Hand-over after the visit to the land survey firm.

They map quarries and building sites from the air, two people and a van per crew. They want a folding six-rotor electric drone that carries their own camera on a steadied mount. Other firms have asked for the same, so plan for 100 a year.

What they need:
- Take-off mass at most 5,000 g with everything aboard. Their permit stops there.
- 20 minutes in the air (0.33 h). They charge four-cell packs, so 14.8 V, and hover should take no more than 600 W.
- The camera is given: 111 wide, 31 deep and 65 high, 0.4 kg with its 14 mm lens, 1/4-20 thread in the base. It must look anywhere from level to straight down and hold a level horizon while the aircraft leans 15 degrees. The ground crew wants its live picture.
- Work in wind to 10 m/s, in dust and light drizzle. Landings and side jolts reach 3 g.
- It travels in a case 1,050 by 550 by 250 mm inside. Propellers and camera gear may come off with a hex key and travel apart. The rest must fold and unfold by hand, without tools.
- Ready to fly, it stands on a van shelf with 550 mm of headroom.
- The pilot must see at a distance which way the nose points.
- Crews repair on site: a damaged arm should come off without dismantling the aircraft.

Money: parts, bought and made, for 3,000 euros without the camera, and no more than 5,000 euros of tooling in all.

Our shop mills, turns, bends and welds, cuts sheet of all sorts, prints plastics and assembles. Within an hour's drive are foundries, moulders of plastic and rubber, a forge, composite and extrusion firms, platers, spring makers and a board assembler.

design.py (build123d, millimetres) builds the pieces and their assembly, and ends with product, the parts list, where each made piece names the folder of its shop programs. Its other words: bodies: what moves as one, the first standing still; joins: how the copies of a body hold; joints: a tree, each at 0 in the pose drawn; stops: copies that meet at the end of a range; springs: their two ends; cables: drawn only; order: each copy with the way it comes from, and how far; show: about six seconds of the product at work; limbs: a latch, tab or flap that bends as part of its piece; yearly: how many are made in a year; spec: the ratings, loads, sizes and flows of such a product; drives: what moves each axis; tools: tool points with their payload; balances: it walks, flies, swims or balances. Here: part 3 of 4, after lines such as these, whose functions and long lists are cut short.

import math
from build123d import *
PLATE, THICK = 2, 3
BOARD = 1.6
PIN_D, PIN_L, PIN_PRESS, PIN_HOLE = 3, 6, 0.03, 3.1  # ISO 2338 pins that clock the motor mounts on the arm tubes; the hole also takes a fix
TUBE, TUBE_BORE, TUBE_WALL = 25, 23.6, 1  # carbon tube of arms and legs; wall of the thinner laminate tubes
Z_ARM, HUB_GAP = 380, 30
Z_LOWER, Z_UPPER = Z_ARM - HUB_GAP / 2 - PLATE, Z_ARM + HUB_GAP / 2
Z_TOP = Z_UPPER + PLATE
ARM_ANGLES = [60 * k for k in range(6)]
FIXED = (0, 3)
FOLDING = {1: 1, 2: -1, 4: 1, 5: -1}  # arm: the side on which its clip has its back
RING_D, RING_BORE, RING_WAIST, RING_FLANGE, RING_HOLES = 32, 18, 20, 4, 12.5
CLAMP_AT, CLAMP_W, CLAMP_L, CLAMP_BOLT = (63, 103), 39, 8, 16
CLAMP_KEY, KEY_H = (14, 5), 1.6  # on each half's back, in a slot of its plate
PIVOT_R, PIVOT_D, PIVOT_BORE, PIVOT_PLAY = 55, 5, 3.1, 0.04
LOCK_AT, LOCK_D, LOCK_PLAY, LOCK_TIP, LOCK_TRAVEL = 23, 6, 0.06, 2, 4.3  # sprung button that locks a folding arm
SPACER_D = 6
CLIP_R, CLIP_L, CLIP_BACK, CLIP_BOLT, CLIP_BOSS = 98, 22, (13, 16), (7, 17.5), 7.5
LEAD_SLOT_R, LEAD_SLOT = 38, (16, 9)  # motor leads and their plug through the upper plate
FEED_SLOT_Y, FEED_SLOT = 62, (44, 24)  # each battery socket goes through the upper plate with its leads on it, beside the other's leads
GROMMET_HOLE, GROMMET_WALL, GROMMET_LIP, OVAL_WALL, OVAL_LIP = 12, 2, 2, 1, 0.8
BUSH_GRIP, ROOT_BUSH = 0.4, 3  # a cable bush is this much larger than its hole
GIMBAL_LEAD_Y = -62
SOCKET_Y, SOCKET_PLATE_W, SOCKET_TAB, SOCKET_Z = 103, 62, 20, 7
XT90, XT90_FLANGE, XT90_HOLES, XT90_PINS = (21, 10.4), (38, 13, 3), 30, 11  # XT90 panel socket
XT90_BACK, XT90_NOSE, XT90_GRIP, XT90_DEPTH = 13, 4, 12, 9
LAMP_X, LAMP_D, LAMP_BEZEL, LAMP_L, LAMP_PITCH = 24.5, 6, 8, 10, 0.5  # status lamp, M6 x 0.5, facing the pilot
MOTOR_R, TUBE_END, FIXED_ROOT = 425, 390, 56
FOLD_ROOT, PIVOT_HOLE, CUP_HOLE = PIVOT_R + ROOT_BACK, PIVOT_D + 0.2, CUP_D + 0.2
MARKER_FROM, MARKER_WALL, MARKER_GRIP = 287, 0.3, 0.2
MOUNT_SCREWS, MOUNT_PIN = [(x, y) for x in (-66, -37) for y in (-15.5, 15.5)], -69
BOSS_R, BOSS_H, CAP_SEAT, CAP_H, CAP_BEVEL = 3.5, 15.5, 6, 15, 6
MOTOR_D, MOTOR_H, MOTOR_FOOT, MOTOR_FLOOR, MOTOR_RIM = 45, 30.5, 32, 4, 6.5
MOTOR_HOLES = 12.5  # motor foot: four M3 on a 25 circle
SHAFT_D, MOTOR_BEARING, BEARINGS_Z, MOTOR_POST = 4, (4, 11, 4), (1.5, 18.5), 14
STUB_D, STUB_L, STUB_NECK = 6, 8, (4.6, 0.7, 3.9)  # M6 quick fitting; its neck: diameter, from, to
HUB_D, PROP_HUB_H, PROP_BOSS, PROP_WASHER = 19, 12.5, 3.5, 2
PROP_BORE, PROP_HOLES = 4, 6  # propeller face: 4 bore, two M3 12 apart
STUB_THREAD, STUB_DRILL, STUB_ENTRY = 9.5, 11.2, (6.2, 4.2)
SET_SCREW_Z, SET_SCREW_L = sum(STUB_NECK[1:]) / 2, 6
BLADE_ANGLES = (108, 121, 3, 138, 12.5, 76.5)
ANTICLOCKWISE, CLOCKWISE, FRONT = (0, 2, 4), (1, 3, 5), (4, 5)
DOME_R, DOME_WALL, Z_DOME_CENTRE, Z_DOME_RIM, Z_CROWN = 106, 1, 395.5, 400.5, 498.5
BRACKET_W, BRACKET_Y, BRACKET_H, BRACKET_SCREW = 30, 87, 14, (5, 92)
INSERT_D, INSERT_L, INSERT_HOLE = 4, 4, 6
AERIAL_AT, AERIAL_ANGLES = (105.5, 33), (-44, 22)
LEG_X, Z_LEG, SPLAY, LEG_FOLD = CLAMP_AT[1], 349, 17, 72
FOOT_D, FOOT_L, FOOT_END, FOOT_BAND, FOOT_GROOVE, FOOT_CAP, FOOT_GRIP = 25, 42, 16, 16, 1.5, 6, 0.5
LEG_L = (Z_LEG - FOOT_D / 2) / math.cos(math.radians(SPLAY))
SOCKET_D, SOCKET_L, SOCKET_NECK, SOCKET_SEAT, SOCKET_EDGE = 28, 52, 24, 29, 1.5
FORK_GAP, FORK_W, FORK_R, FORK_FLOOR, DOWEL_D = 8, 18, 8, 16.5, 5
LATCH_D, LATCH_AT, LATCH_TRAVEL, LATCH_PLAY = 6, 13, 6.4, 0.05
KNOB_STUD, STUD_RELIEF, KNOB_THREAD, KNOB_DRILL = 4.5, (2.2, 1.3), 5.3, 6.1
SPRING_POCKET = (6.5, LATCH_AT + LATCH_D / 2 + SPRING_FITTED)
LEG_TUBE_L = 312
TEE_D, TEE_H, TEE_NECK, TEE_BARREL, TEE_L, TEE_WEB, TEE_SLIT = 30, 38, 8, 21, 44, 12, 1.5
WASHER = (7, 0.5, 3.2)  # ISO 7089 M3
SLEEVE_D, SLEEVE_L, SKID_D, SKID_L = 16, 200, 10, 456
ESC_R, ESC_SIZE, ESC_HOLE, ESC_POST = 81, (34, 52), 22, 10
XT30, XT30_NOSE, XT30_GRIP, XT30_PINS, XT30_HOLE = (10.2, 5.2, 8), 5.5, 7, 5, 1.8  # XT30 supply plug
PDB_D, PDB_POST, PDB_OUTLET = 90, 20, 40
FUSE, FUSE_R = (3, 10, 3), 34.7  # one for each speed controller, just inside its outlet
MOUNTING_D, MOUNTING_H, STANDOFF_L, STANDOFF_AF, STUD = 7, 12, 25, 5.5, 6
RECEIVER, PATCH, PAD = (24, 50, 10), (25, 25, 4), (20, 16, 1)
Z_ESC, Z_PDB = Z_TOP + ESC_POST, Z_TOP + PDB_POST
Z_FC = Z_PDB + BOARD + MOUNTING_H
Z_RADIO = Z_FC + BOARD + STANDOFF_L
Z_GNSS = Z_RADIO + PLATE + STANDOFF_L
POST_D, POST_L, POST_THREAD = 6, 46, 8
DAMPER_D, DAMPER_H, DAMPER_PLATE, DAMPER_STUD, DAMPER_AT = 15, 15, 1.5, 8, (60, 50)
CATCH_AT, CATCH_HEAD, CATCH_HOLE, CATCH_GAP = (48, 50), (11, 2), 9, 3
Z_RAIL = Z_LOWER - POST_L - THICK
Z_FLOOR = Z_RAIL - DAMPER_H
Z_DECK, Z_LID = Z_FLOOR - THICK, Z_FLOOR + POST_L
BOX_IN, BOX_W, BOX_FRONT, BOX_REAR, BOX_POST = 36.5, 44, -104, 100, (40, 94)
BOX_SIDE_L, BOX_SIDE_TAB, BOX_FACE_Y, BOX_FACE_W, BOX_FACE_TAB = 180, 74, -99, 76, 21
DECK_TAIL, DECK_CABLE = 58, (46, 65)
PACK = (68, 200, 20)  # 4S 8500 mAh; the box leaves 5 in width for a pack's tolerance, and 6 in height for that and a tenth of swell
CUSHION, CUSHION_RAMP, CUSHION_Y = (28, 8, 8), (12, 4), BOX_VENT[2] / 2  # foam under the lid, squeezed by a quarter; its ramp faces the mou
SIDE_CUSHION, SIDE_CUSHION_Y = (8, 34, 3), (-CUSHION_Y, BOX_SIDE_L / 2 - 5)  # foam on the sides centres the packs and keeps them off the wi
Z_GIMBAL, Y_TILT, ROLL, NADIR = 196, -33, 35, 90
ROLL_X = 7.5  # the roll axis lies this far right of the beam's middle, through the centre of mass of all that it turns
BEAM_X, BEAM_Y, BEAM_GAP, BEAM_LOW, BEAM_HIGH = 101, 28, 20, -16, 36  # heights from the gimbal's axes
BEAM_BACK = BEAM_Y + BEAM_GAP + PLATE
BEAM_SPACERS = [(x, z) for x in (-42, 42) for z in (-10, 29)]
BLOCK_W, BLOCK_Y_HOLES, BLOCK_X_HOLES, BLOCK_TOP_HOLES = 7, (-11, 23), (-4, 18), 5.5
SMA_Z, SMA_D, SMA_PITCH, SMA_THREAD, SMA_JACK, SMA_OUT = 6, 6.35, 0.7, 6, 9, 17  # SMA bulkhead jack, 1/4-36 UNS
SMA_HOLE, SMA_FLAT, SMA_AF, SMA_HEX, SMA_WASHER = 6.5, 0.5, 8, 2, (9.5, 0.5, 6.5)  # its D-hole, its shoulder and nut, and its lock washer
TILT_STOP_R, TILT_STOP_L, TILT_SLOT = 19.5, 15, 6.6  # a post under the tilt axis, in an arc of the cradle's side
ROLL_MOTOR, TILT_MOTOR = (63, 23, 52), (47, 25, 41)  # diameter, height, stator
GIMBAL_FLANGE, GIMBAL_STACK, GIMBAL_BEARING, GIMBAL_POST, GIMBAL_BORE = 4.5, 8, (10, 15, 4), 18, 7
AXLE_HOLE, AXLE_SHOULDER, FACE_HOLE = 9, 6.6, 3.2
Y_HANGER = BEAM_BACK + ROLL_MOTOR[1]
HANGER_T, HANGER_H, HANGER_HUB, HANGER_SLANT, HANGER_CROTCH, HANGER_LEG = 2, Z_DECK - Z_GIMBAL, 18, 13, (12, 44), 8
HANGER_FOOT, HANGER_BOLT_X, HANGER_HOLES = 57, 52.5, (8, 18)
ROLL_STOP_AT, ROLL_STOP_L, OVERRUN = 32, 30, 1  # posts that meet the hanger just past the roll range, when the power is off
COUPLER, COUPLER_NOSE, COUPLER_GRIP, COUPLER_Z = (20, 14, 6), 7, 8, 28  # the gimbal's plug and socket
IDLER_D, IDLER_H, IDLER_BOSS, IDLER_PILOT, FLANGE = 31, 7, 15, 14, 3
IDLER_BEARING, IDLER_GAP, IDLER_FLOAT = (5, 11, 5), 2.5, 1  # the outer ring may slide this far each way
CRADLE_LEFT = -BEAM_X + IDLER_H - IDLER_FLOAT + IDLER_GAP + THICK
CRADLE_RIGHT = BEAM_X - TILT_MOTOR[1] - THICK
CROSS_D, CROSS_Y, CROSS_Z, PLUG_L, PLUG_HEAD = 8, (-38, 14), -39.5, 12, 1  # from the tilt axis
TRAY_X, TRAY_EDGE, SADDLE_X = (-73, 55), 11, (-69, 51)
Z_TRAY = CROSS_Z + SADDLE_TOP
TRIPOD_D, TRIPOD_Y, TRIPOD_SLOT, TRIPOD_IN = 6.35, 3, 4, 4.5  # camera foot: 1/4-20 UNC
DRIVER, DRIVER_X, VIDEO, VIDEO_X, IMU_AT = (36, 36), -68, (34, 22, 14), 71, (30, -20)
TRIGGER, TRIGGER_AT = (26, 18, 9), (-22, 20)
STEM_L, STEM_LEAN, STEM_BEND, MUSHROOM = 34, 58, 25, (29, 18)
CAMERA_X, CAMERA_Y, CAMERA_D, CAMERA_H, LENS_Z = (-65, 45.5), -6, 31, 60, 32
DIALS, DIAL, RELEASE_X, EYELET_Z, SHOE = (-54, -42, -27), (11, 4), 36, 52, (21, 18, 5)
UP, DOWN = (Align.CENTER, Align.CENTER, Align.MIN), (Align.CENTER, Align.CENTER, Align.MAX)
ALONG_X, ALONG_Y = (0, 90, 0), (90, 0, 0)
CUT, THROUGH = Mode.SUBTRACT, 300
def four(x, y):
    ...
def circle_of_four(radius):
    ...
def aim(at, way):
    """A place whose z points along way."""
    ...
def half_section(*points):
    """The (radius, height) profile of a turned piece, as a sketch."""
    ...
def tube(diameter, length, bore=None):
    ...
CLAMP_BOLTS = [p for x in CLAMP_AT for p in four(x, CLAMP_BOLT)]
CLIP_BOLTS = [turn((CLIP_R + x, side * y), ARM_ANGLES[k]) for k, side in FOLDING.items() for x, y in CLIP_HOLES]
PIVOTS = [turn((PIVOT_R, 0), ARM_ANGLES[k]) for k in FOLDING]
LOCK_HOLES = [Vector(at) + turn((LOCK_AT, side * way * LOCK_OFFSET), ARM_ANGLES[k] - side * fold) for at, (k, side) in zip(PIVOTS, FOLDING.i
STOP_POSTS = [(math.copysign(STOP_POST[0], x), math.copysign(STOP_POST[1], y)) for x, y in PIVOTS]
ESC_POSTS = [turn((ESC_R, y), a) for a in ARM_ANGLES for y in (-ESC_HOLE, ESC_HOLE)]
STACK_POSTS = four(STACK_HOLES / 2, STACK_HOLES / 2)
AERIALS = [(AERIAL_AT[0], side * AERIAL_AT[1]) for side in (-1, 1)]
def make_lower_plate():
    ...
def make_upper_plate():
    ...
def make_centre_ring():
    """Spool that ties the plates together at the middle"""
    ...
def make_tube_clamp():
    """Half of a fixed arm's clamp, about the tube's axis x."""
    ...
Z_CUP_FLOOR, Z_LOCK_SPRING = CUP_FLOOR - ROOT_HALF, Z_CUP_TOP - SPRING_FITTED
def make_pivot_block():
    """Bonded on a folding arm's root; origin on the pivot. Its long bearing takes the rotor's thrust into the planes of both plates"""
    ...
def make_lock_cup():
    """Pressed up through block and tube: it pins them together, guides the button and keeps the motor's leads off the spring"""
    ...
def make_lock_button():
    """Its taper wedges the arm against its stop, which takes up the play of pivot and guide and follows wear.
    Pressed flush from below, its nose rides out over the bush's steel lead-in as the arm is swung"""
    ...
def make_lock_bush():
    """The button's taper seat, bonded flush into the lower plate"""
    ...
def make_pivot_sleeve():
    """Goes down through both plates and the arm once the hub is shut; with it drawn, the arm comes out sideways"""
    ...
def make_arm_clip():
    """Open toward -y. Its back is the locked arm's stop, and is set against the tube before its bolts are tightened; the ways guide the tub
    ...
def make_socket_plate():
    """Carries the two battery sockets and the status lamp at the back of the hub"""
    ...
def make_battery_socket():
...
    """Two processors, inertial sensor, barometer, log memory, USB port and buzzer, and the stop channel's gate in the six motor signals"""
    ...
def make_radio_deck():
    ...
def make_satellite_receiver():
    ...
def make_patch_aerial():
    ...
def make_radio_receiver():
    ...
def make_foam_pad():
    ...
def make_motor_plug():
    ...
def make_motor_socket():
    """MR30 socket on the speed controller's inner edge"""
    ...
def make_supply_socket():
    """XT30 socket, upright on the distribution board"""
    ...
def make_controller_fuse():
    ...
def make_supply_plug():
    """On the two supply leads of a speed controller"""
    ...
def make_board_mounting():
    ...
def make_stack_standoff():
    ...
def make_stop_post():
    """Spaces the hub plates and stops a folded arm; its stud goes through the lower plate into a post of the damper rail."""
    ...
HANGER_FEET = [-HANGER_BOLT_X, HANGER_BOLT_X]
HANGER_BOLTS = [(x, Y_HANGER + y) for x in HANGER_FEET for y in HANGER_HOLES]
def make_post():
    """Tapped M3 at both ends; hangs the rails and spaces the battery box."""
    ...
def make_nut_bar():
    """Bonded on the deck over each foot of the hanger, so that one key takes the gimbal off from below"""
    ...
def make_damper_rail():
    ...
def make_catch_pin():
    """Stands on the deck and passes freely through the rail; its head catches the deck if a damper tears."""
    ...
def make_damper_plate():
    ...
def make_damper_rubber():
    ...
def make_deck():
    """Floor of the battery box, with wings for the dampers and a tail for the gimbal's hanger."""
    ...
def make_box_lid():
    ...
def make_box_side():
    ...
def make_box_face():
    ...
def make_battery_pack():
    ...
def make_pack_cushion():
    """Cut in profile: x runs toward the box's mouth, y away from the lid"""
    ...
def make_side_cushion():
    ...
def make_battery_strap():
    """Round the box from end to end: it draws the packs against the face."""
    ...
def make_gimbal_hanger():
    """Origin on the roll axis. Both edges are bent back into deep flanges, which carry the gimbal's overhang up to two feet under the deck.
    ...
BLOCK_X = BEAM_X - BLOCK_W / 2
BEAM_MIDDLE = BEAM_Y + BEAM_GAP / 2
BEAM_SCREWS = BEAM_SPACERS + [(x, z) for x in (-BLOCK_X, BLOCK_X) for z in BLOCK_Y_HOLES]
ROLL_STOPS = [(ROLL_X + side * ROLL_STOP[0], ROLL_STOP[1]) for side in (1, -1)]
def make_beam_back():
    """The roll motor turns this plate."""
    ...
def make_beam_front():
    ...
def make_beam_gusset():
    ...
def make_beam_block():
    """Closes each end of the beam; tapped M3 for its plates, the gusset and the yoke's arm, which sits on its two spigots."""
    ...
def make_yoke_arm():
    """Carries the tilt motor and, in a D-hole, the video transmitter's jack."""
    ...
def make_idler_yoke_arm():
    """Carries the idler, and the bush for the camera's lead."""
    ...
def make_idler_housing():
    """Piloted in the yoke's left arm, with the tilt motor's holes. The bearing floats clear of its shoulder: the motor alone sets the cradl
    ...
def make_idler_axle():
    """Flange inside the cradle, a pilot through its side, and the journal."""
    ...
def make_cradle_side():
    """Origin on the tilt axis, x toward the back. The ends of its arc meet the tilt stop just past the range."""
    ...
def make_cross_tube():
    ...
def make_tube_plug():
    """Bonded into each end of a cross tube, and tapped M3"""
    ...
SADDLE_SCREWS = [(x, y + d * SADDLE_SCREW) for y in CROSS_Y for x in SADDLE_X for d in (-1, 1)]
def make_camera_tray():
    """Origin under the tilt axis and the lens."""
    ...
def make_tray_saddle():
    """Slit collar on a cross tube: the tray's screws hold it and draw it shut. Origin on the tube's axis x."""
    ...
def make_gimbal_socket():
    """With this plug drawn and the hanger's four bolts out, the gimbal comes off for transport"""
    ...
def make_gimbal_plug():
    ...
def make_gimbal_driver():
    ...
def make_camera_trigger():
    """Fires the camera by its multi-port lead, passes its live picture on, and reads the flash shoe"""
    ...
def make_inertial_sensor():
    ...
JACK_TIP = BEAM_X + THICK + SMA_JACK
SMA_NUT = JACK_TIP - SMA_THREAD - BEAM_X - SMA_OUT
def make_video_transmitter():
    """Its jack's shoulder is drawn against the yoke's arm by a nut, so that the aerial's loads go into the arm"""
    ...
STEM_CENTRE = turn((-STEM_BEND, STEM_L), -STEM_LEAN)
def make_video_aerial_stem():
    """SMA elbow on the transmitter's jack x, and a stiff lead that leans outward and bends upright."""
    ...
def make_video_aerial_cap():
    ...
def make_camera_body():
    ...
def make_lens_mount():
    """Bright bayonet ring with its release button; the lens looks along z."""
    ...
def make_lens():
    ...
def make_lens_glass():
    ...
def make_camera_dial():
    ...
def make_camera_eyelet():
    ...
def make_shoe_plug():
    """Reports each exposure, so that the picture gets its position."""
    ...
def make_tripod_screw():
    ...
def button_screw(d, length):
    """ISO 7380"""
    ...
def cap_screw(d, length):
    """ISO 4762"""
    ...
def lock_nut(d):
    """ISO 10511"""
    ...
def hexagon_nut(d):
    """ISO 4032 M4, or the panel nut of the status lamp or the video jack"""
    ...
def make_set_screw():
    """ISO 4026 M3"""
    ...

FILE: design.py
def cable_bush(hole, length, lip=1):
    """Pushed into a hole, it keeps the leads off the edge"""
    r, grip = hole / 2, (hole + BUSH_GRIP) / 2
    with BuildPart() as bush:
        revolve(half_section((r - 1, -length), (r - 0.3, -length), (grip, 1 - length), (grip, 0), (r + lip, 0), (r + lip, 1), (r - 0.4, 1), (r - 1, 0.4)), Axis.Z)
    return bush.part


def grommet(size, wall, lip):
    """For a round or oval hole in a hub plate that stands on z = 0"""
    def section(more, z):
        with BuildSketch(Plane.XY.offset(z)) as sketch:
            Circle(size[0] / 2 + more) if size[0] == size[1] else SlotOverall(size[0] + 2 * more, size[1] + 2 * more)
        return sketch.sketch

    with BuildPart() as part:
        extrude(section(lip, -lip), lip)
        extrude(section(lip, PLATE), lip)
        fillet(part.edges().filter_by(Axis.Z, reverse=True), 0.4 * lip)
        extrude(section(0, 0), PLATE)
        extrude(section(-wall, -lip), PLATE + 2 * lip, mode=CUT)
    return part.part


def make_insert():
    with BuildPart() as insert:
        Cylinder(INSERT_D / 2, INSERT_L, align=DOWN)
        Hole(3 / 2)
    return insert.part


def make_holder_screw():
    with BuildPart() as part:
        revolve(half_section((0, -6.5), (0.2, -6.5), (1.1, -4.7), (1.1, 0), (2.1, 0), (2.1, 1), (1.4, 1.8), (0, 1.8)), Axis.Z)
    return part.part


def dowel_pin(d, length):
    """ISO 2338"""
    with BuildPart() as dowel:
        Cylinder(d / 2, length, align=UP)
        chamfer(dowel.edges().filter_by(GeomType.CIRCLE), d / 10)
    return dowel.part


def bearing_ring(outer):
    """A ring of the idler's bearing 685"""
    bore, outside, width = IDLER_BEARING
    return tube(outside, width, 6.95) if outer else tube(6.9, width, bore)


# ================================================================ where things stand
X, Y, Z = Vector(1, 0, 0), Vector(0, 1, 0), Vector(0, 0, 1)
FLIP, TO_X = Rot(180, 0, 0), Location(Plane((0, 0, 0), x_dir=Z, z_dir=X))
ARMS = [Location((0, 0, Z_ARM), (0, 0, a)) for a in ARM_ANGLES]
MOUNTS = [arm * Pos(MOTOR_R, 0, 0) for arm in ARMS]
MOTORS = [mount * Pos(0, 0, PLATE) for mount in MOUNTS]
ROTORS = [Location(motor.position, (0, 0, a)) for motor, a in zip(MOTORS, BLADE_ANGLES)]
PROPS = [rotor * Pos(0, 0, MOTOR_H + PROP_HUB_H) for rotor in ROTORS]
ROOTS = [ARMS[k] * Pos(PIVOT_R, 0, 0) for k in FOLDING]
LOCKS = [root * Pos(LOCK_AT, 0, 0) for root in ROOTS]
CLIPS = [ARMS[k] * Pos(CLIP_R, 0, 0) * Rot(0 if side > 0 else 180, 0, 0) for k, side in FOLDING.items()]
ESCS = [Rot(0, 0, a) * Pos(ESC_R, 0, Z_ESC) for a in ARM_ANGLES]
ESC_SOCKETS = [esc * Pos(-ESC_SIZE[0] / 2, 0, BOARD) for esc in ESCS]
OUTLETS = [Rot(0, 0, a) * Pos(PDB_OUTLET, 0, Z_PDB + BOARD) * Rot(0, 0, -90) for a in ARM_ANGLES]  # the XT30's keyed end is minus
FUSES = [Rot(0, 0, a) * Pos(FUSE_R, 0, Z_PDB + BOARD) for a in ARM_ANGLES]
SOCKET_FACE = Location(Plane((0, SOCKET_Y, Z_ARM), x_dir=-X, z_dir=Y))
SOCKETS = [SOCKET_FACE * Pos(0, z, 0) for z in (-SOCKET_Z, SOCKET_Z)]
LAMP = SOCKET_FACE * Pos(LAMP_X, 0, PLATE)
CLOCKING_PINS = [mount * Pos(MOUNT_PIN, 0, -BOSS_H) for mount in MOUNTS]
ARM_SCREWS = [ARMS[k] * Pos(CLAMP_AT[0], 0, -HUB_GAP / 2 - KEY_H) * FLIP for k in FIXED]
SET_SCREWS = [rotor * aim((0, STUB_NECK[0] / 2 + SET_SCREW_L, MOTOR_H + SET_SCREW_Z), Y) for rotor in ROTORS]
DOME = Pos(0, 0, Z_DOME_CENTRE)
HOLDERS = [Location((*at, Z_TOP), (0, 0, a)) for at, a in zip(AERIALS, AERIAL_ANGLES)]
SIDES = [Rot(0, 0, 0), Rot(0, 0, 180)]  # right, left
LUGS = [side * Pos(LEG_X, 0, Z_LEG) for side in SIDES]
LEGS = [lug * Rot(0, -SPLAY, 0) for lug in LUGS]
LATCHES = [leg * Pos(0, 0, -LATCH_AT) * Rot(ALONG_Y) for leg in LEGS]
TEES = [leg * Pos(0, 0, -LEG_L) for leg in LEGS]
OUTER_EARS, INNER_EARS = ([tee * aim((side * TEE_WEB / 2, y, z), side * X) for tee in TEES for y, z in TEE_BOLTS] for side in (1, -1))
SKID_ENDS = [tee * Rot(a, 0, 0) for tee in TEES for a in (90, -90)]
DAMPERS = [Pos(*at, Z_FLOOR) for at in four(*DAMPER_AT)]
Z_BOX = Z_FLOOR + POST_L / 2
ROLL_BASE = aim((0, Y_HANGER, Z_GIMBAL), -Y)
YOKE = Pos(-ROLL_X, 0, 0)
TILT_BASE = YOKE * aim((BEAM_X, Y_TILT, Z_GIMBAL), -X)
IDLER = YOKE * aim((-BEAM_X, Y_TILT, Z_GIMBAL), X)
GIMBAL_STOPS = [*[YOKE * aim((x, BEAM_BACK, Z_GIMBAL + z), Y) for x, z in ROLL_STOPS], Pos(0, 0, -TILT_STOP_R) * IDLER]
AXLE = YOKE * aim((CRADLE_LEFT, Y_TILT, Z_GIMBAL), -X)
CRADLE = YOKE * Pos(0, Y_TILT, Z_GIMBAL)
CAMERA = CRADLE * Pos(0, CAMERA_Y, Z_TRAY + PLATE)
LENS = CAMERA * Pos(0, 0, LENS_Z) * Rot(ALONG_Y)
BEAM = YOKE * Pos(0, BEAM_MIDDLE, Z_GIMBAL)
JACK, ELBOW = BEAM * aim((BEAM_X + THICK, 0, SMA_Z), X), BEAM * Pos(BEAM_X + SMA_OUT, 0, SMA_Z)
BEAM_ENDS = [BEAM * side for side in SIDES]


def across(y, z=Z_GIMBAL):
    """For a plate that faces forward, with its back at y."""
    return Location(Plane((0, y, z), x_dir=X, z_dir=-Y))


def lengthwise(x, y=Y_TILT, z=Z_GIMBAL):
    """For a plate that faces right, with its left side at x."""
    return Location(Plane((x, y, z), x_dir=Y, z_dir=X))


def face_screws(face, grip):
    """Four screws through a plate of that thickness into a motor's or flange's face, which looks along -z."""
    return [face * Pos(x, y, -grip) * FLIP for x, y in circle_of_four(MOTOR_HOLES)]


BOX_SIDES = [side * lengthwise(-BOX_IN - PLATE, 0, Z_BOX) for side in SIDES]  # z toward the packs
BEAM_INSIDE = YOKE * across(BEAM_Y + BEAM_GAP)
PADS = [Pos(0, 0, Z_RADIO + PLATE), BEAM_INSIDE * Pos(DRIVER_X, SMA_Z), BEAM_INSIDE * Pos(VIDEO_X, SMA_Z), CRADLE * Pos(*IMU_AT, Z_TRAY) * FLIP,
        Location(Plane((0, Y_HANGER + HANGER_T, Z_GIMBAL + COUPLER_Z), x_dir=-X, z_dir=Y)), BEAM_INSIDE * Pos(*TRIGGER_AT)]
ON_PADS = [pad * Pos(0, 0, PAD[2]) for pad in PADS]

if __name__ == "__main__":
    m3x6, m3x8, m3x40, m3_nut, m25x5 = button_screw(3, 6), button_screw(3, 8), cap_screw(3, 40), lock_nut(3), cap_screw(2.5, 5)
    m3x10, m3x12, m3x18, m4_nut, m25x12, m3_washer = button_screw(3, 10), cap_screw(3, 12), cap_screw(3, 18), hexagon_nut(4), cap_screw(2.5, 12), tube(*WASHER)
    tube_clamp, pivot_block, pivot_sleeve, arm_clip, stop_post = make_tube_clamp(), make_pivot_block(), make_pivot_sleeve(), make_arm_clip(), make_stop_post()
    lock_cup, lock_button, lock_bush, clocking_pin, set_screw, nut_bar = make_lock_cup(), make_lock_button(), make_lock_bush(), dowel_pin(PIN_D, PIN_L), make_set_screw(), make_nut_bar()
    short_spacer, long_spacer, insert = tube(SPACER_D, ESC_POST, 3), tube(SPACER_D, PDB_POST, 3), make_insert()
    supply_socket, supply_plug, controller_fuse = make_supply_socket(), make_supply_plug(), make_controller_fuse()
    battery_socket, battery_plug, motor_socket, motor_plug = make_battery_socket(), make_battery_plug(), make_motor_socket(), make_motor_plug()
    fixed_tube, folding_tube, marker, mount, cap, motor_plate = make_fixed_arm_tube(), make_folding_arm_tube(), make_marker_sleeve(), make_motor_mount(), make_mount_cap(), make_motor_plate()
    motor_base, stator, windings, motor_bearing = make_motor_base(), make_motor_stator(), make_motor_windings(), make_motor_bearing()

    magnets, bell, shaft, circlip = make_motor_magnet_ring(), make_motor_bell(), make_motor_shaft(), make_motor_circlip()
    prop_hub, prop_washer, anticlockwise, clockwise = make_propeller_hub(), make_propeller_washer(), make_anticlockwise_propeller(), make_clockwise_propeller()
    bracket, holder, holder_screw = make_dome_bracket(), make_aerial_holder(), make_holder_screw()
    lug, leg_socket, dowel, latch_pin, latch_knob, latch_spring = make_leg_lug(), make_leg_socket(), dowel_pin(DOWEL_D, FORK_W), make_latch_pin(), make_latch_knob(), make_latch_spring()
    leg_tube, tee, sleeve, skid, bush, foot = make_leg_tube(), make_tee_joint(), make_skid_sleeve(), make_skid_tube(), make_sleeve_bush(), make_foot()
    esc, board_mounting, standoff, pad = make_speed_controller(), make_board_mounting(), make_stack_standoff(), make_foam_pad()
    post, rail, catch_pin, damper_plate, damper_rubber = make_post(), make_damper_rail(), make_catch_pin(), make_damper_plate(), make_damper_rubber()
    box_side, pack, gimbal_bearing, block, gusset = make_box_side(), make_battery_pack(), make_gimbal_motor_bearing(), make_beam_block(), make_beam_gusset()
    cradle_side, cross_tube, tube_plug, saddle, dial, eyelet = make_cradle_side(), make_cross_tube(), make_tube_plug(), make_tray_saddle(), make_camera_dial(), make_camera_eyelet()
    root_bush, lead_grommet = cable_bush(TUBE_BORE, ROOT_BUSH, (TUBE - TUBE_BORE) / 2), grommet(LEAD_SLOT, OVAL_WALL, OVAL_LIP)
    hub_grommet, cushion, side_cushion, roll_stop = grommet((GROMMET_HOLE, GROMMET_HOLE), GROMMET_WALL, GROMMET_LIP), make_pack_cushion(), make_side_cushion(), tube(SPACER_D, ROLL_STOP_L, 3)
    assembly = Compound(children=[
        Pos(0, 0, Z_LOWER) * make_lower_plate(),  # Lower plate-1
        Pos(0, 0, Z_UPPER) * make_upper_plate(),  # Upper plate-1
        Pos(0, 0, Z_LOWER + PLATE) * make_centre_ring(),  # Centre ring-1
        *[Pos(*at, z) * way * m3x6 for z, way in ((Z_LOWER, FLIP), (Z_TOP, Rot())) for at in circle_of_four(RING_HOLES)],  # Ring screw
        *[ARMS[k] * Pos(x, 0, 0) * way * tube_clamp for way in (FLIP, Rot()) for k in FIXED for x in CLAMP_AT],  # Tube clamp
        *[place * clocking_pin for place in CLOCKING_PINS],  # Clocking pin
        *[place * set_screw for place in ARM_SCREWS],  # Arm screw
        *[Pos(*at, Z_TOP) * m3x40 for at in CLAMP_BOLTS + CLIP_BOLTS],  # Hub bolt
        *[Pos(*at, Z_LOWER) * FLIP * m3_nut for at in CLIP_BOLTS],  # Hub nut
        *[Pos(*at, Z_LOWER + PLATE) * stop_post for at in STOP_POSTS],  # Stop post
        *[Pos(*at, Z_TOP) * m3x6 for at in STOP_POSTS],  # Post screw
        *[place * arm_clip for place in CLIPS],  # Arm clip
        *[place * pivot_block for place in ROOTS],  # Pivot block
        *[place * lock_cup for place in LOCKS],  # Lock cup
        *[place * lock_button for place in LOCKS],  # Lock button
        *[Pos(at.X, at.Y, Z_LOWER) * lock_bush for at in LOCK_HOLES],  # Lock bush
        *[Pos(*at, Z_LOWER) * pivot_sleeve for at in PIVOTS],  # Pivot sleeve
        *[Pos(*at, z) * m3_washer for z in (Z_TOP, Z_LOWER - WASHER[1]) for at in PIVOTS],  # Pivot washer
        *[Pos(*at, Z_TOP + WASHER[1]) * m3x40 for at in PIVOTS],  # Pivot bolt
        *[Pos(*at, Z_LOWER - WASHER[1]) * FLIP * m3_nut for at in PIVOTS],  # Pivot nut
        *[Rot(0, 0, a) * Pos(LEAD_SLOT_R, 0, Z_UPPER) * Rot(0, 0, 90) * lead_grommet for a in ARM_ANGLES],  # Lead grommet
        Pos(0, FEED_SLOT_Y, Z_UPPER) * grommet(FEED_SLOT, OVAL_WALL, OVAL_LIP),  # Feed grommet-1
        *[Pos(0, GIMBAL_LEAD_Y, z) * hub_grommet for z in (Z_LOWER, Z_UPPER)],  # Hub grommet
        SOCKET_FACE * make_socket_plate(),  # Socket plate-1
        *[place * battery_socket for place in SOCKETS],  # Battery socket
        *[place * Pos(d * XT90_HOLES / 2, 0, PLATE) * m25x5 for place in SOCKETS for d in (-1, 1)],  # Socket screw
        *[place * Pos(0, 0, XT90_NOSE) * battery_plug for place in SOCKETS],  # Battery plug
        LAMP * make_status_lamp(),  # Status lamp-1
        LAMP * Pos(0, 0, -PLATE) * FLIP * hexagon_nut(LAMP_D),  # Lamp nut-1
        *[ARMS[k] * Pos(FIXED_ROOT, 0, 0) * TO_X * fixed_tube for k in FIXED],  # Fixed arm tube
        *[ARMS[k] * Pos(FOLD_ROOT, 0, 0) * TO_X * folding_tube for k in FOLDING],  # Folding arm tube
        *[arm * aim((FIXED_ROOT if k in FIXED else FOLD_ROOT, 0, 0), -X) * root_bush for k, arm in enumerate(ARMS)],  # Root bush
        *[ARMS[k] * Pos(MARKER_FROM, 0, 0) * TO_X * marker for k in FRONT],  # Marker sleeve
        *[place * mount for place in MOUNTS[:4]],  # Motor mount
        *[place * mount for place in MOUNTS[4:]],  # Front motor mount
        *[place * cap for place in MOUNTS[:4]],  # Mount cap
        *[place * cap for place in MOUNTS[4:]],  # Front mount cap
        *[place * Pos(*at, CAP_SEAT) * m3x12 for place in MOUNTS for at in MOUNT_SCREWS],  # Cap screw
        *[place * motor_plate for place in MOUNTS],  # Motor plate
        *[place * Pos(*at, PLATE) * m25x5 for place in MOUNTS for at in SHELF_SCREWS],  # Shelf screw
        *[place * m3x6 for motor in MOTORS for place in face_screws(motor, PLATE)],  # Motor screw
        *[place * motor_base for place in MOTORS],  # Motor base
        *[place * stator for place in MOTORS],  # Motor stator
        *[place * windings for place in MOTORS],  # Motor windings
        *[place * Pos(0, 0, z) * motor_bearing for place in MOTORS for z in BEARINGS_Z],  # Motor bearing
        *[place * magnets for place in ROTORS],  # Motor magnet ring
        *[place * bell for place in ROTORS],  # Motor bell
        *[place * shaft for place in ROTORS],  # Motor shaft
        *[place * circlip for place in ROTORS],  # Motor circlip
        *[ROTORS[k] * Pos(0, 0, MOTOR_H) * prop_hub for k in ANTICLOCKWISE],  # Right-hand propeller hub
        *[ROTORS[k] * Pos(0, 0, MOTOR_H) * prop_hub for k in CLOCKWISE],  # Left-hand propeller hub
        *[place * set_screw for place in SET_SCREWS],  # Set screw
        *[PROPS[k] * anticlockwise for k in ANTICLOCKWISE],  # Anticlockwise propeller
        *[PROPS[k] * clockwise for k in CLOCKWISE],  # Clockwise propeller
        *[place * Pos(0, 0, PROP_BOSS) * prop_washer for place in PROPS],  # Propeller washer
        *[place * Pos(x, 0, PROP_BOSS + PROP_WASHER) * m3x10 for place in PROPS for x in (-PROP_HOLES, PROP_HOLES)],  # Propeller screw
        DOME * make_dome(),  # Dome-1
        *[DOME * side * bracket for side in SIDES],  # Dome bracket
        *[DOME * side * dome_screw(x, DOME_R - DOME_WALL - 0.05) * insert for side, x in DOME_SCREWS],  # Dome insert
        *[DOME * side * dome_screw(x) * m3x6 for side, x in DOME_SCREWS],  # Dome screw
        *[Pos(*at, Z_TOP) * FLIP * insert for at in four(*BRACKET_SCREW)],  # Bracket insert
        *[Pos(*at, Z_UPPER) * FLIP * m3x6 for at in four(*BRACKET_SCREW)],  # Bracket screw
        *[place * holder for place in HOLDERS],  # Aerial holder
        *[place * Pos(0, 0, -PLATE) * FLIP * holder_screw for place in HOLDERS],  # Holder screw
        *[place * lug for place in LUGS],  # Leg lug
        *[place * leg_socket for place in LEGS],  # Leg socket
        *[place * Rot(ALONG_Y) * Pos(0, 0, -FORK_W / 2) * dowel for place in LEGS],  # Leg dowel
        *[place * latch_pin for place in LATCHES],  # Latch pin
        *[place * Pos(0, 0, LATCH_HALF) * latch_knob for place in LATCHES],  # Latch knob
        *[place * Pos(0, 0, z) * latch_spring for places, z in ((LEGS, -SPRING_POCKET[1]), (LOCKS, Z_LOCK_SPRING)) for place in places],  # Latch spring
        *[place * Pos(0, 0, -SOCKET_SEAT - LEG_TUBE_L) * leg_tube for place in LEGS],  # Leg tube
        *[place * tee for place in TEES],  # Tee joint
        *[ear * m3_washer for ear in OUTER_EARS + INNER_EARS],  # Tee washer
        *[ear * Pos(0, 0, WASHER[1]) * m3x18 for ear in OUTER_EARS],  # Tee bolt
        *[ear * Pos(0, 0, WASHER[1]) * m3_nut for ear in INNER_EARS],  # Tee nut
        *[place * Pos(0, 0, -SLEEVE_L / 2) * sleeve for place in SKID_ENDS[::2]],  # Skid sleeve
        *[place * Pos(0, 0, -SKID_L / 2) * skid for place in SKID_ENDS[::2]],  # Skid tube
        *[place * Pos(0, 0, SLEEVE_L / 2) * bush for place in SKID_ENDS],  # Sleeve bush
        *[place * Pos(0, 0, SKID_L / 2 + FOOT_CAP - FOOT_L / 2) * foot for place in SKID_ENDS],  # Foot
        *[Pos(*at, Z_TOP) * short_spacer for at in ESC_POSTS],  # Controller spacer
        *[Pos(*at, Z_TOP) * long_spacer for at in STACK_POSTS],  # Stack spacer
        *[Pos(*at, Z_UPPER) * FLIP * m3x6 for at in ESC_POSTS + STACK_POSTS],  # Spacer screw
        *[place * esc for place in ESCS],  # Speed controller
        *[place * motor_socket for place in ESC_SOCKETS],  # Motor socket
        *[place * motor_plug for place in ESC_SOCKETS],  # Motor plug
        *[Pos(*at, Z_ESC + BOARD) * m3x6 for at in ESC_POSTS],  # Controller screw
        Pos(0, 0, Z_PDB) * make_distribution_board(),  # Distribution board-1
        *[place * controller_fuse for place in FUSES],  # Controller fuse
        *[place * supply_socket for place in OUTLETS],  # Supply socket
        *[place * Pos(0, 0, XT30[2]) * supply_plug for place in OUTLETS],  # Supply plug
        *[Pos(*at, Z_PDB + BOARD) * board_mounting for at in STACK_POSTS],  # Board mounting
        Pos(0, 0, Z_FC) * make_flight_controller(),  # Flight controller-1
        *[Pos(*at, z) * standoff for z in (Z_FC + BOARD, Z_RADIO + PLATE) for at in STACK_POSTS],  # Stack standoff
        Pos(0, 0, Z_RADIO) * make_radio_deck(),  # Radio deck-1
        *[place * pad for place in PADS],  # Foam pad
        ON_PADS[0] * make_radio_receiver(),  # Radio receiver-1
        Pos(0, 0, Z_GNSS) * make_satellite_receiver(),  # Satellite receiver-1
        Pos(0, 0, Z_GNSS) * make_patch_aerial(),  # Patch aerial-1
        *[Pos(*at, Z_GNSS + BOARD) * m3x6 for at in STACK_POSTS],  # Stack screw
        *[Pos(*at, z) * post for z, places in ((Z_RAIL + THICK, STOP_POSTS), (Z_FLOOR, four(*BOX_POST))) for at in places],  # Post
        *[side * Pos(0, 0, Z_RAIL) * rail for side in SIDES],  # Damper rail
        *[Pos(*at, Z_RAIL) * FLIP * m3x8 for at in STOP_POSTS],  # Rail screw
        *[place * way * damper_plate for place in DAMPERS for way in (Pos(), Pos(0, 0, DAMPER_H) * FLIP)],  # Damper plate
        *[place * damper_rubber for place in DAMPERS],  # Damper rubber
        *[place * way * m4_nut for way in (Pos(0, 0, DAMPER_H + THICK), Pos(0, 0, -THICK) * FLIP) for place in DAMPERS],  # Damper nut
        *[Pos(*at, Z_FLOOR) * catch_pin for at in four(*CATCH_AT)],  # Catch pin
        Pos(0, 0, Z_DECK) * make_deck(),  # Deck-1
        Pos(*DECK_CABLE, Z_FLOOR) * cable_bush(GROMMET_HOLE, THICK),  # Deck bush-1
        *[Pos(*at, Z_DECK) * FLIP * m3x8 for at in four(*BOX_POST) + four(*CATCH_AT)],  # Deck screw
        *[place * box_side for place in BOX_SIDES],  # Box side
        *[place * Pos(way * y, 0, PLATE) * side_cushion for place, way in zip(BOX_SIDES, (1, -1)) for y in SIDE_CUSHION_Y],  # Side cushion
        across(BOX_FACE_Y, Z_BOX) * make_box_face(),  # Box face-1
        Pos(0, 0, Z_LID) * make_box_lid(),  # Box lid-1
        *[Pos(*at, Z_LID + PLATE) * m3x8 for at in four(*BOX_POST)],  # Lid screw
        *[lengthwise(CUSHION[2] / 2, y, Z_LID) * FLIP * cushion for y in (-CUSHION_Y, CUSHION_Y)],  # Pack cushion
        *[Pos(0, BOX_FACE_Y, Z_FLOOR + k * PACK[2]) * pack for k in range(2)],  # Battery pack
        Pos(0, 0, Z_DECK) * make_battery_strap(),  # Battery strap-1
        Pos(0, Y_HANGER, Z_GIMBAL) * make_gimbal_hanger(),  # Gimbal hanger-1
        *[Pos(*at, Z_DECK - HANGER_T) * FLIP * m3x10 for at in HANGER_BOLTS],  # Hanger bolt
        *[Pos(x, Y_HANGER + sum(HANGER_HOLES) / 2, Z_FLOOR) * nut_bar for x in HANGER_FEET],  # Nut bar
        ON_PADS[4] * make_gimbal_socket(),  # Gimbal socket-1
        ON_PADS[4] * make_gimbal_plug(),  # Gimbal plug-1
        ROLL_BASE * make_roll_motor_base(),  # Roll motor base-1
        ROLL_BASE * make_roll_motor_stator(),  # Roll motor stator-1
        ROLL_BASE * make_roll_motor_windings(),  # Roll motor windings-1
        *[ROLL_BASE * Pos(0, 0, z) * gimbal_bearing for z in (1.5, ROLL_MOTOR[1] - GIMBAL_FLANGE - 0.5 - GIMBAL_BEARING[2])],  # Roll motor bearing
        ROLL_BASE * make_roll_motor_bell(),  # Roll motor bell-1
        ROLL_BASE * make_roll_motor_magnet_ring(),  # Roll motor magnet ring-1
        *[place * m3x6 for place in face_screws(ROLL_BASE, HANGER_T) + face_screws(ROLL_BASE * Pos(0, 0, ROLL_MOTOR[1]) * FLIP, PLATE)],  # Roll screw
        YOKE * across(BEAM_BACK) * make_beam_back(),  # Beam back-1
        YOKE * across(BEAM_Y) * make_beam_front(),  # Beam front-1
        *[BEAM_INSIDE * Pos(*at) * long_spacer for at in BEAM_SPACERS],  # Beam spacer
        *[place * roll_stop for place in GIMBAL_STOPS[:2]],  # Roll stop
        *[place * Pos(0, 0, -grip) * FLIP * m3x8 for place, grip in zip(GIMBAL_STOPS, (PLATE, PLATE, THICK))],  # Stop screw
        *[end * Pos(BLOCK_X, 0, 0) * block for end in BEAM_ENDS],  # Beam block
        *[YOKE * aim((x, y, Z_GIMBAL + z), way) * m3x8 for y, way in ((BEAM_BACK, Y), (BEAM_Y - PLATE, -Y)) for x, z in BEAM_SCREWS],  # Beam screw
        *[end * Pos(0, 0, BEAM_HIGH) * gusset for end in BEAM_ENDS],  # Beam gusset
        *[end * Pos(BLOCK_X, y, BEAM_HIGH + PLATE) * m3x8 for end in BEAM_ENDS for y in (-BLOCK_TOP_HOLES, BLOCK_TOP_HOLES)],  # Gusset screw
        YOKE * lengthwise(BEAM_X) * make_yoke_arm(),  # Yoke arm-1
        YOKE * lengthwise(-BEAM_X - THICK) * make_idler_yoke_arm(),  # Idler yoke arm-1
        *[end * aim((BEAM_X + THICK, 0, z), X) * m3x10 for end in BEAM_ENDS for z in BLOCK_X_HOLES],  # Yoke screw
        aim((0, Y_HANGER + HANGER_T, Z_GIMBAL), Y) * cable_bush(AXLE_HOLE, HANGER_T),  # Hanger bush-1
        BEAM * aim((-BEAM_X - THICK, 0, SMA_Z), -X) * cable_bush(AXLE_HOLE, THICK + BLOCK_W),  # Beam bush-1
        ON_PADS[1] * make_gimbal_driver(),  # Gimbal driver-1
        ON_PADS[5] * make_camera_trigger(),  # Camera trigger-1
        ON_PADS[2] * make_video_transmitter(),  # Video transmitter-1
        JACK * tube(*SMA_WASHER),  # Jack washer-1
        JACK * Pos(0, 0, SMA_WASHER[1]) * hexagon_nut(SMA_D),  # Jack nut-1
        ELBOW * make_video_aerial_stem(),  # Video aerial stem-1
        ELBOW * Pos(STEM_CENTRE[0] + STEM_BEND, 0, STEM_CENTRE[1]) * make_video_aerial_cap(),  # Video aerial cap-1
        TILT_BASE * make_tilt_motor_base(),  # Tilt motor base-1
        TILT_BASE * make_tilt_motor_stator(),  # Tilt motor stator-1
        TILT_BASE * make_tilt_motor_windings(),  # Tilt motor windings-1
        *[TILT_BASE * Pos(0, 0, z) * gimbal_bearing for z in (1.5, TILT_MOTOR[1] - GIMBAL_FLANGE - 0.5 - GIMBAL_BEARING[2])],  # Tilt motor bearing
        TILT_BASE * make_tilt_motor_bell(),  # Tilt motor bell-1
        TILT_BASE * make_tilt_motor_magnet_ring(),  # Tilt motor magnet ring-1
        *[place * m3x6 for face in (TILT_BASE, TILT_BASE * Pos(0, 0, TILT_MOTOR[1]) * FLIP) for place in face_screws(face, THICK)],  # Tilt screw
        IDLER * make_idler_housing(),  # Idler housing-1
        IDLER * Pos(0, 0, IDLER_H - IDLER_FLOAT - IDLER_BEARING[2]) * bearing_ring(True),  # Idler bearing outer ring-1
        IDLER * Pos(0, 0, IDLER_H - IDLER_FLOAT - IDLER_BEARING[2]) * bearing_ring(False),  # Idler bearing inner ring-1
        AXLE * make_idler_axle(),  # Idler axle-1
        AXLE * Pos(0, 0, THICK + IDLER_GAP + IDLER_BEARING[2]) * m3x6,  # Journal screw-1
        *[place * m3x6 for place in face_screws(IDLER, THICK)],  # Idler screw
        GIMBAL_STOPS[2] * tube(SPACER_D, TILT_STOP_L, 3),  # Tilt stop-1
        *[place * m3x6 for place in face_screws(AXLE * FLIP, THICK)],  # Axle screw
        *[YOKE * lengthwise(x) * cradle_side for x in (CRADLE_RIGHT, CRADLE_LEFT - THICK)],  # Cradle side
        *[CRADLE * aim((CRADLE_LEFT + PLUG_HEAD, y, CROSS_Z), X) * cross_tube for y in CROSS_Y],  # Cross tube
        *[CRADLE * aim((x, y, CROSS_Z), way) * tube_plug for x, way in ((CRADLE_RIGHT - PLUG_HEAD, -X), (CRADLE_LEFT + PLUG_HEAD, X)) for y in CROSS_Y],  # Tube plug
        *[CRADLE * aim((x, y, CROSS_Z), way) * m3x10 for x, way in ((CRADLE_RIGHT + THICK, X), (CRADLE_LEFT - THICK, -X)) for y in CROSS_Y],  # Cradle screw
        CRADLE * Pos(0, 0, Z_TRAY) * make_camera_tray(),  # Camera tray-1
        *[CRADLE * Pos(x, y, CROSS_Z) * saddle for y in CROSS_Y for x in SADDLE_X],  # Tray saddle
        *[CRADLE * Pos(*at, Z_TRAY + PLATE) * m25x12 for at in SADDLE_SCREWS],  # Saddle screw
        ON_PADS[3] * make_inertial_sensor(),  # Inertial sensor-1
        CAMERA * make_camera_body(),  # Camera body-1
        LENS * make_lens_mount(),  # Lens mount-1
        LENS * make_lens(),  # Lens-1
        LENS * make_lens_glass(),  # Lens glass-1
        *[CAMERA * Pos(x, CAMERA_D / 2 - 3, CAMERA_H) * dial for x in DIALS],  # Camera dial
        *[CAMERA * Pos(x, 8, EYELET_Z) * side * eyelet for x, side in zip(CAMERA_X[::-1], SIDES)],  # Camera eyelet
        CAMERA * Pos(0, CAMERA_D / 2, CAMERA_H) * make_shoe_plug(),  # Shoe plug-1
        CRADLE * Pos(0, TRIPOD_Y, Z_TRAY) * FLIP * make_tripod_screw(),  # Tripod screw-1
    ])


# ================================================================ the product
def copies(name, count, first=1):
    return [f"{name}-{k}" for k in range(first, first + count)]


def share(name, k, count=1):
    """The copies of a piece that belong to the k-th arm, leg or motor."""
    return copies(name, count, k * count + 1)


def put(names, way, travel=30):
    return {"put": [names] if isinstance(names, str) else names, "from": list(way), "travel": travel}


def first(*names):
    return {"put": list(names)}


def group(name, *steps):
    return {"group": name, "steps": list(steps)}


def axis_of(place, way=Z):
    return (place * Pos(way)).position - place.position


def made(folder, material, finish, **more):
    return {"folder": folder, "material": material, "finish": finish, **more}


def bought(name, material, finish, grams, *threads):
    return {"bought": name, "material": material, "finish": finish, "grams": grams, **({"threads": list(threads)} if threads else {})}


def thread(d, at, z0, z1, male=False):
    return {"male": male, "d": d, "pitch": {2.5: 0.45, 3: 0.5, 4: 0.7, 6: 1, TRIPOD_D: 1.27}[d], "from": [*at, z0], "to": [*at, z1]}


def sma_thread(x0, x1, z=0, male=False):
    return {"male": male, "d": SMA_D, "pitch": SMA_PITCH, "from": [x0, 0, z], "to": [x1, 0, z]}


def motor_threads(z0, z1):
    return [thread(3, at, z0, z1) for at in circle_of_four(MOTOR_HOLES)]


def fastener(name, finish="blackened steel"):
    return {"bought": name, "finish": finish}


def pancake_motor(axis, size, name, grams):
    base, stator, coils, bell, ring = grams
    return {
        f"{axis} motor base": bought(name, "aluminium", BLACK, base, *motor_threads(0, GIMBAL_FLANGE)),
        f"{axis} motor stator": bought(name, "electrical steel", "dark grey paint", stator),
        f"{axis} motor windings": bought(name, "copper", "copper", coils),
        f"{axis} motor bearing": bought(name, "bearing steel", "steel", 1.9),
        f"{axis} motor bell": bought(name, "aluminium", BLACK, bell, *motor_threads(size[1], size[1] - GIMBAL_FLANGE)),
        f"{axis} motor magnet ring": bought(name, "steel and neodymium", "black paint", ring)}

LAMINATE, ALU, STAINLESS = "phenolic laminate", "aluminium 6061-T6", "stainless steel 303"
CARBON, TUBE_LOOK, BLACK, ORANGE, BRIGHT, NYLON = "#1b1c1e plastic", "#2b2e32 plastic", "#161719 anodised", "#e0661c anodised", "aluminium", "#1d1e20 plastic"
YELLOW = "#e8b416 plastic"
ROTOR_MOTOR = "brushless outrunner motor 4010, 475 KV, 14.8 V, 20 A, with necked M6 propeller stub (three right-hand, three left-hand)"
CAMERA_UNIT = "mirrorless camera with 14 mm f/2.5 lens"
DAMPER = "rubber buffer mount 15 x 15 M4, two studs 8 mm, 40 Shore A"
GNSS = "satellite receiver module with patch aerial and compass, 5 V 0.3 W"
VIDEO_AERIAL = "5.8 GHz mushroom aerial with SMA elbow"
STACKING = [thread(3, (0, 0), 0, -STUD, True)]

PIECES = {
    "Lower plate": made("lower_plate", LAMINATE, CARBON),
    "Upper plate": made("upper_plate", LAMINATE, CARBON),
    "Centre ring": made("centre_ring", ALU, ORANGE),
    "Tube clamp": made("tube_clamp", ALU, BLACK),
    "Arm clip": made("arm_clip", "PA12", NYLON),
    "Pivot block": made("pivot_block", ALU, BLACK),
    "Lock cup": made("lock_cup", ALU, BLACK),
    "Lock button": made("lock_button", "aluminium 7075-T6", ORANGE),
    "Lock bush": made("lock_bush", STAINLESS, "stainless steel"),
    "Pivot sleeve": made("pivot_sleeve", STAINLESS, "stainless steel"),
    "Socket plate": made("socket_plate", LAMINATE, CARBON),
    "Fixed arm tube": made("fixed_arm_tube", "carbon fibre", TUBE_LOOK),
    "Folding arm tube": made("folding_arm_tube", "carbon fibre", TUBE_LOOK),
    "Motor mount": made("motor_mount", ALU, BLACK),
    "Front motor mount": made("motor_mount", ALU, ORANGE),
    "Mount cap": made("mount_cap", ALU, BLACK),
    "Front mount cap": made("mount_cap", ALU, ORANGE),
    "Motor plate": made("motor_plate", LAMINATE, CARBON),
    "Right-hand propeller hub": made("right_hand_propeller_hub", ALU, "#d8981c anodised", threads=[thread(STUB_D, (0, 0), STUB_ENTRY[1], STUB_THREAD)]),
    # tapped left-handed, like the stubs of its three motors; the listed threads have no hand
    "Left-hand propeller hub": made("left_hand_propeller_hub", ALU, BRIGHT, threads=[thread(STUB_D, (0, 0), STUB_ENTRY[1], STUB_THREAD)]),
    "Propeller washer": made("propeller_washer", ALU, BRIGHT),
    "Dome": made("dome", "ASA", "#b3242c plastic"),
    "Dome bracket": made("dome_bracket", "PA12", NYLON),
    "Aerial holder": made("aerial_holder", "PA12", NYLON),
    "Leg lug": made("leg_lug", "aluminium 7075-T6", BLACK),
    "Leg socket": made("leg_socket", ALU, BLACK),
    "Latch pin": made("latch_pin", STAINLESS, "stainless steel", threads=[thread(3, (0, 0), LATCH_HALF + KNOB_STUD, LATCH_HALF + STUD_RELIEF[1], True)]),
    "Latch knob": made("latch_knob", ALU, BRIGHT, threads=[thread(3, (0, 0), 0, KNOB_THREAD)]),
    "Latch spring": made("latch_spring", "stainless steel 304", "stainless steel"),
    "Leg tube": made("leg_tube", "carbon fibre", CARBON),
    "Tee joint": made("tee_joint", "PA12", NYLON),
    "Skid sleeve": made("skid_sleeve", LAMINATE, TUBE_LOOK),
    "Skid tube": made("skid_tube", LAMINATE, TUBE_LOOK),
    "Sleeve bush": made("sleeve_bush", "rubber EPDM", "black rubber"),
    "Foot": made("foot", "rubber EPDM", "black rubber"),
    "Speed controller": made("speed_controller", "FR4", "#b02420 plastic"),
    "Distribution board": made("distribution_board", "FR4", "#1c4f9c plastic"),
    "Flight controller": made("flight_controller", "FR4", "#1f6b3a plastic"),
    "Radio deck": made("radio_deck", LAMINATE, CARBON),
    "Foam pad": made("foam_pad", "foam", "dark grey plastic"),
    "Pack cushion": made("pack_cushion", "foam", "dark grey plastic"),
    "Side cushion": made("side_cushion", "foam", "dark grey plastic"),
    "Post": made("post", ALU, BRIGHT),
    "Damper rail": made("damper_rail", LAMINATE, CARBON),
    "Catch pin": made("catch_pin", ALU, BRIGHT),
    "Deck": made("deck", LAMINATE, CARBON),
    "Nut bar": made("nut_bar", ALU, BLACK),
    "Box side": made("box_side", LAMINATE, CARBON),
    "Box face": made("box_face", LAMINATE, CARBON),
    "Box lid": made("box_lid", LAMINATE, CARBON),
    "Gimbal hanger": made("gimbal_hanger", "aluminium 5052-H32", BLACK),
    "Beam back": made("beam_back", LAMINATE, CARBON),
    "Beam front": made("beam_front", LAMINATE, CARBON),
    "Beam block": made("beam_block", ALU, BLACK),
    "Beam gusset": made("beam_gusset", LAMINATE, CARBON),
    "Yoke arm": made("yoke_arm", LAMINATE, CARBON),
    "Idler yoke arm": made("idler_yoke_arm", LAMINATE, CARBON),
    "Idler housing": made("idler_housing", ALU, BLACK),
    "Idler axle": made("idler_axle", ALU, BLACK),
    "Cradle side": made("cradle_side", LAMINATE, CARBON),
    "Cross tube": made("cross_tube", LAMINATE, TUBE_LOOK),
    "Tube plug": made("tube_plug", ALU, BRIGHT),
    "Camera tray": made("camera_tray", LAMINATE, TUBE_LOOK),
    "Tray saddle": made("tray_saddle", ALU, BLACK),

    "Motor base": bought(ROTOR_MOTOR, "aluminium", BRIGHT, 13, *motor_threads(0, MOTOR_FLOOR)),
    "Motor stator": bought(ROTOR_MOTOR, "electrical steel", "dark grey paint", 40),
    "Motor windings": bought(ROTOR_MOTOR, "copper", "copper", 30),
    "Motor bearing": bought(ROTOR_MOTOR, "bearing steel", "steel", 1.7),
    "Motor magnet ring": bought(ROTOR_MOTOR, "steel and neodymium", "#1e1f22 paint", 23),
    "Motor bell": bought(ROTOR_MOTOR, "aluminium", BRIGHT, 8.5),
    "Motor shaft": bought(ROTOR_MOTOR, "stainless steel", "steel", 5, thread(STUB_D, (0, 0), MOTOR_H + STUB_L, MOTOR_H + STUB_NECK[2], True)),
    "Motor circlip": bought(ROTOR_MOTOR, "spring steel", "blackened steel", 0.1),
    **pancake_motor("Roll", ROLL_MOTOR, "brushless gimbal motor 5208, hollow shaft, 12 V, 0.35 N m", (30, 46, 40, 30, 45)),
    **pancake_motor("Tilt", TILT_MOTOR, "brushless gimbal motor 4108, hollow shaft, 12 V, 0.18 N m", (17, 30, 20, 17, 22)),
    "Anticlockwise propeller": bought("carbon propeller 15 x 5 inch, anticlockwise", "carbon fibre", "#5a636c plastic", 21),
    "Clockwise propeller": bought("carbon propeller 15 x 5 inch, clockwise", "carbon fibre", "#5a636c plastic", 21),
    "Marker sleeve": {**bought("heat-shrink sleeve 30 x 64, fluorescent", "polyolefin", "#dcf53c plastic", 1.5), "flexible": True},
    "Battery pack": bought("high-energy lithium polymer battery pack 4S 14.8 V 8500 mAh 10C, with balance lead and 125 A fuse in its red lead", "lithium polymer", "#dfe3ee plastic", 610),
    "Battery strap": bought("hook-and-loop strap 24 x 600", "fabric", "#202124 plastic", 9),
    "Battery socket": bought("XT90E panel socket, 90 A", "PA6", YELLOW, 10, *[thread(2.5, (d * XT90_HOLES / 2, 0), 0, -XT90_FLANGE[2]) for d in (-1, 1)]),
    "Battery plug": bought("XT90 plug, 90 A", "PA6", YELLOW, 8),
    "Supply socket": bought("XT30UPB two-pole board socket, 30 A", "PA6", YELLOW, 0.9),
    "Supply plug": bought("XT30U two-pole plug, 30 A", "PA6", YELLOW, 1.1),
    "Controller fuse": bought("surface-mounted fuse 30 A, 10 x 3 x 3", "ceramic", "#d8d4c6 plastic", 0.3),
    "Status lamp": bought("panel LED M6 x 0.5, red and green, common cathode, 20 mA", "PC", "#c0281e plastic", 0.6, {**thread(LAMP_D, (0, 0), 0, -LAMP_L, True), "pitch": LAMP_PITCH}),
    "Lamp nut": bought("panel nut M6 x 0.5, 8 across flats", "brass", "nickel", 0.5, {**thread(LAMP_D, (0, 0), 0, 2), "pitch": LAMP_PITCH}),
    "Motor socket": bought("MR30PW three-pole board socket, 30 A", "PA6", YELLOW, 1.5),
    "Motor plug": bought("MR30 three-pole plug, 30 A", "PA6", YELLOW, 1.5),
    "Radio receiver": bought("2.4 GHz radio receiver with telemetry and a separate channel output, 5 V 0.2 W", "ABS", "black plastic", 14),
    "Satellite receiver": bought(GNSS, "FR4", "black plastic", 13),
    "Patch aerial": bought(GNSS, "ceramic", "#d9b99b plastic", 9),
    "Gimbal driver": bought("two-axis brushless gimbal driver, 12 V, 1.5 A a motor", "FR4", "#1f6b3a plastic", 9),
    "Camera trigger": bought("camera trigger with multi-port lead, video out and flash-shoe input, 5 V 0.1 W", "ABS", "black plastic", 5),
    "Inertial sensor": bought("inertial sensor module, 3.3 V", "ABS", "black plastic", 2),
    "Video transmitter": bought("5.8 GHz video transmitter 25 mW, 12 V 1 W, SMA bulkhead jack", "aluminium", BLACK, 16,
                                sma_thread(JACK_TIP - VIDEO_X, JACK_TIP - VIDEO_X - SMA_JACK, BEAM_GAP / 2 - PAD[2], True)),
    "Jack washer": bought("SMA lock washer 6.5 x 9.5 x 0.5", "phosphor bronze", "brass", 0.15),
    "Jack nut": bought("SMA panel nut 1/4-36 UNS, 8 across flats", "brass", "brass", 0.4, {"male": False, "d": SMA_D, "pitch": SMA_PITCH, "from": [0, 0, 0], "to": [0, 0, SMA_HEX]}),
    "Video aerial stem": bought(VIDEO_AERIAL, "brass", "brass", 6, sma_thread(SMA_NUT, SMA_NUT + SMA_THREAD)),
    "Video aerial cap": bought(VIDEO_AERIAL, "ABS", "#d6d8e4 plastic", 5),
    "Camera body": {**bought(CAMERA_UNIT, "ABS and aluminium", "#17181a plastic", 312, thread(TRIPOD_D, (0, TRIPOD_Y - CAMERA_Y), 0, TRIPOD_IN + 1.5))},
    "Lens mount": bought(CAMERA_UNIT, "stainless steel", "chrome", 10),
    "Lens": bought(CAMERA_UNIT, "PC", "#202226 plastic", 54),
    "Lens glass": bought(CAMERA_UNIT, "glass", "#2c2438 plastic", 0.6),
    "Camera dial": bought(CAMERA_UNIT, "aluminium", BRIGHT, 0.8),
    "Camera eyelet": bought(CAMERA_UNIT, "stainless steel", "chrome", 0.5),
    "Shoe plug": bought("flash-shoe plug with lead", "ABS", "black plastic", 5),
    "Tripod screw": bought("camera screw 1/4-20 UNC x 6.5", "stainless steel", "stainless steel", 4, thread(TRIPOD_D, (0, 0), 0, -PLATE - TRIPOD_IN, True)),
    "Damper plate": bought(DAMPER, "zinc steel", "zinc steel", 2.9, thread(4, (0, 0), 0, -DAMPER_STUD, True)),
    "Damper rubber": {**bought(DAMPER, "rubber, 40 shore a", "#6b3428 plastic", 2.4), "flexible": True},
    "Board mounting": bought("anti-vibration board standoff M3 x 12 + 6", "rubber-bonded brass", "black rubber", 1.6, *STACKING, thread(3, (0, 0), MOUNTING_H, MOUNTING_H - STUD)),
    "Stack standoff": bought("male-female hexagon standoff M3 x 25 + 6, 5.5 across flats, aluminium", "aluminium", BLACK, 1.77, *STACKING, thread(3, (0, 0), STANDOFF_L, STANDOFF_L - STUD)),
    "Stop post": bought("male-female round standoff M3 x 30 + 6, outside 6, aluminium", "aluminium", BLACK, 2.29, *STACKING, thread(3, (0, 0), HUB_GAP, HUB_GAP - STUD)),
    "Controller spacer": bought("aluminium round spacer M3 x 10, threaded, outside 6", "aluminium", BRIGHT, 0.61, thread(3, (0, 0), 0, ESC_POST)),
    **{name: bought("aluminium round spacer M3 x 20, threaded, outside 6", "aluminium", BRIGHT, 1.21, thread(3, (0, 0), 0, PDB_POST)) for name in ("Stack spacer", "Beam spacer")},
    "Roll stop": bought("aluminium round spacer M3 x 30, threaded, outside 6", "aluminium", BLACK, 1.82, thread(3, (0, 0), 0, ROLL_STOP_L)),
    "Tilt stop": bought("aluminium round spacer M3 x 15, threaded, outside 6", "aluminium", BLACK, 0.91, thread(3, (0, 0), 0, TILT_STOP_L)),
    **{name: {**bought(sold_as, "rubber", "black rubber", grams), "flexible": True} for name, sold_as, grams in (
        ("Hub grommet", "rubber grommet for a 12 mm hole, 12 x 8, 2 mm panel", 0.95), ("Deck bush", "push-in cable bush for a 12 hole, bore 10", 0.23),
        ("Lead grommet", "oval rubber grommet for a 16 x 9 slot, 2 mm panel", 0.23), ("Feed grommet", "oval rubber grommet for a 44 x 24 slot, 2 mm panel", 0.67),
        ("Root bush", "push-in cable bush for a 23.6 hole, bore 21.6", 0.45), ("Hanger bush", "push-in cable bush for a 9 hole, bore 7, 2 long", 0.14),
        ("Beam bush", "push-in cable bush for a 9 hole, bore 7, 10 long", 0.42))},
    "Gimbal socket": bought("eight-pole cable socket, 3 A", "PA6", "black plastic", 1.5),
    "Gimbal plug": bought("eight-pole cable plug, 3 A", "PA6", "black plastic", 1.5),
    "Idler bearing outer ring": {"bought": "BEARING 685"},
    "Idler bearing inner ring": {"bought": "BEARING 685"},
    "Leg dowel": {"bought": "ISO2338 5x18"},
    "Clocking pin": {"bought": "ISO2338 3x6"},
    **{name: {"bought": "INSERT M3x4"} for name in ("Dome insert", "Bracket insert")},
    **{name: fastener("ISO7380 M3x6") for name in ("Ring screw", "Post screw", "Motor screw", "Bracket screw", "Spacer screw", "Controller screw", "Roll screw", "Tilt screw",
                                                    "Idler screw", "Axle screw", "Journal screw")},
    **{name: fastener("ISO7380 M3x6", "stainless steel") for name in ("Dome screw", "Stack screw")},
    **{name: fastener("ISO7380 M3x8") for name in ("Rail screw", "Deck screw", "Lid screw")},
    **{name: fastener("ISO7380 M3x8", "stainless steel") for name in ("Beam screw", "Gusset screw", "Stop screw")},
    **{name: fastener("ISO7380 M3x10", "stainless steel") for name in ("Propeller screw", "Hanger bolt", "Yoke screw", "Cradle screw")},
    **{name: fastener("ISO4762 M2.5x5") for name in ("Shelf screw", "Socket screw")},
    **{name: fastener("ISO10511 M3", "zinc steel") for name in ("Hub nut", "Pivot nut", "Tee nut")},
    **{name: fastener("ISO4762 M3x40") for name in ("Hub bolt", "Pivot bolt")},
    **{name: fastener("ISO7089 M3") for name in ("Tee washer", "Pivot washer")},
    "Damper nut": fastener("ISO4032 M4", "zinc steel"),  # spun on by hand, with threadlocker: it doesn't wind up the rubber
    "Cap screw": fastener("ISO4762 M3x12"),
    "Set screw": fastener("ISO4026 M3x6"),
    "Arm screw": fastener("ISO4026 M3x6", "stainless steel"),
    "Tee bolt": fastener("ISO4762 M3x18"),
    "Saddle screw": fastener("ISO4762 M2.5x12", "stainless steel"),
    "Holder screw": fastener("TAPPING 2.2x6.5"),
}

BODIES, JOINS, JOINTS, STOPS, LIMBS, DRIVES, SPRINGS, CABLES = {"frame": []}, [], [], [], [], [], [], []
ARM_GROUPS, PROP_GROUPS, LEG_GROUPS, ARM_STEPS, PROP_STEPS, LEG_STEPS = [], [], [], [], [], []
CARRIER = [f"arm {k + 1}" if k in FOLDING else "frame" for k in range(6)]
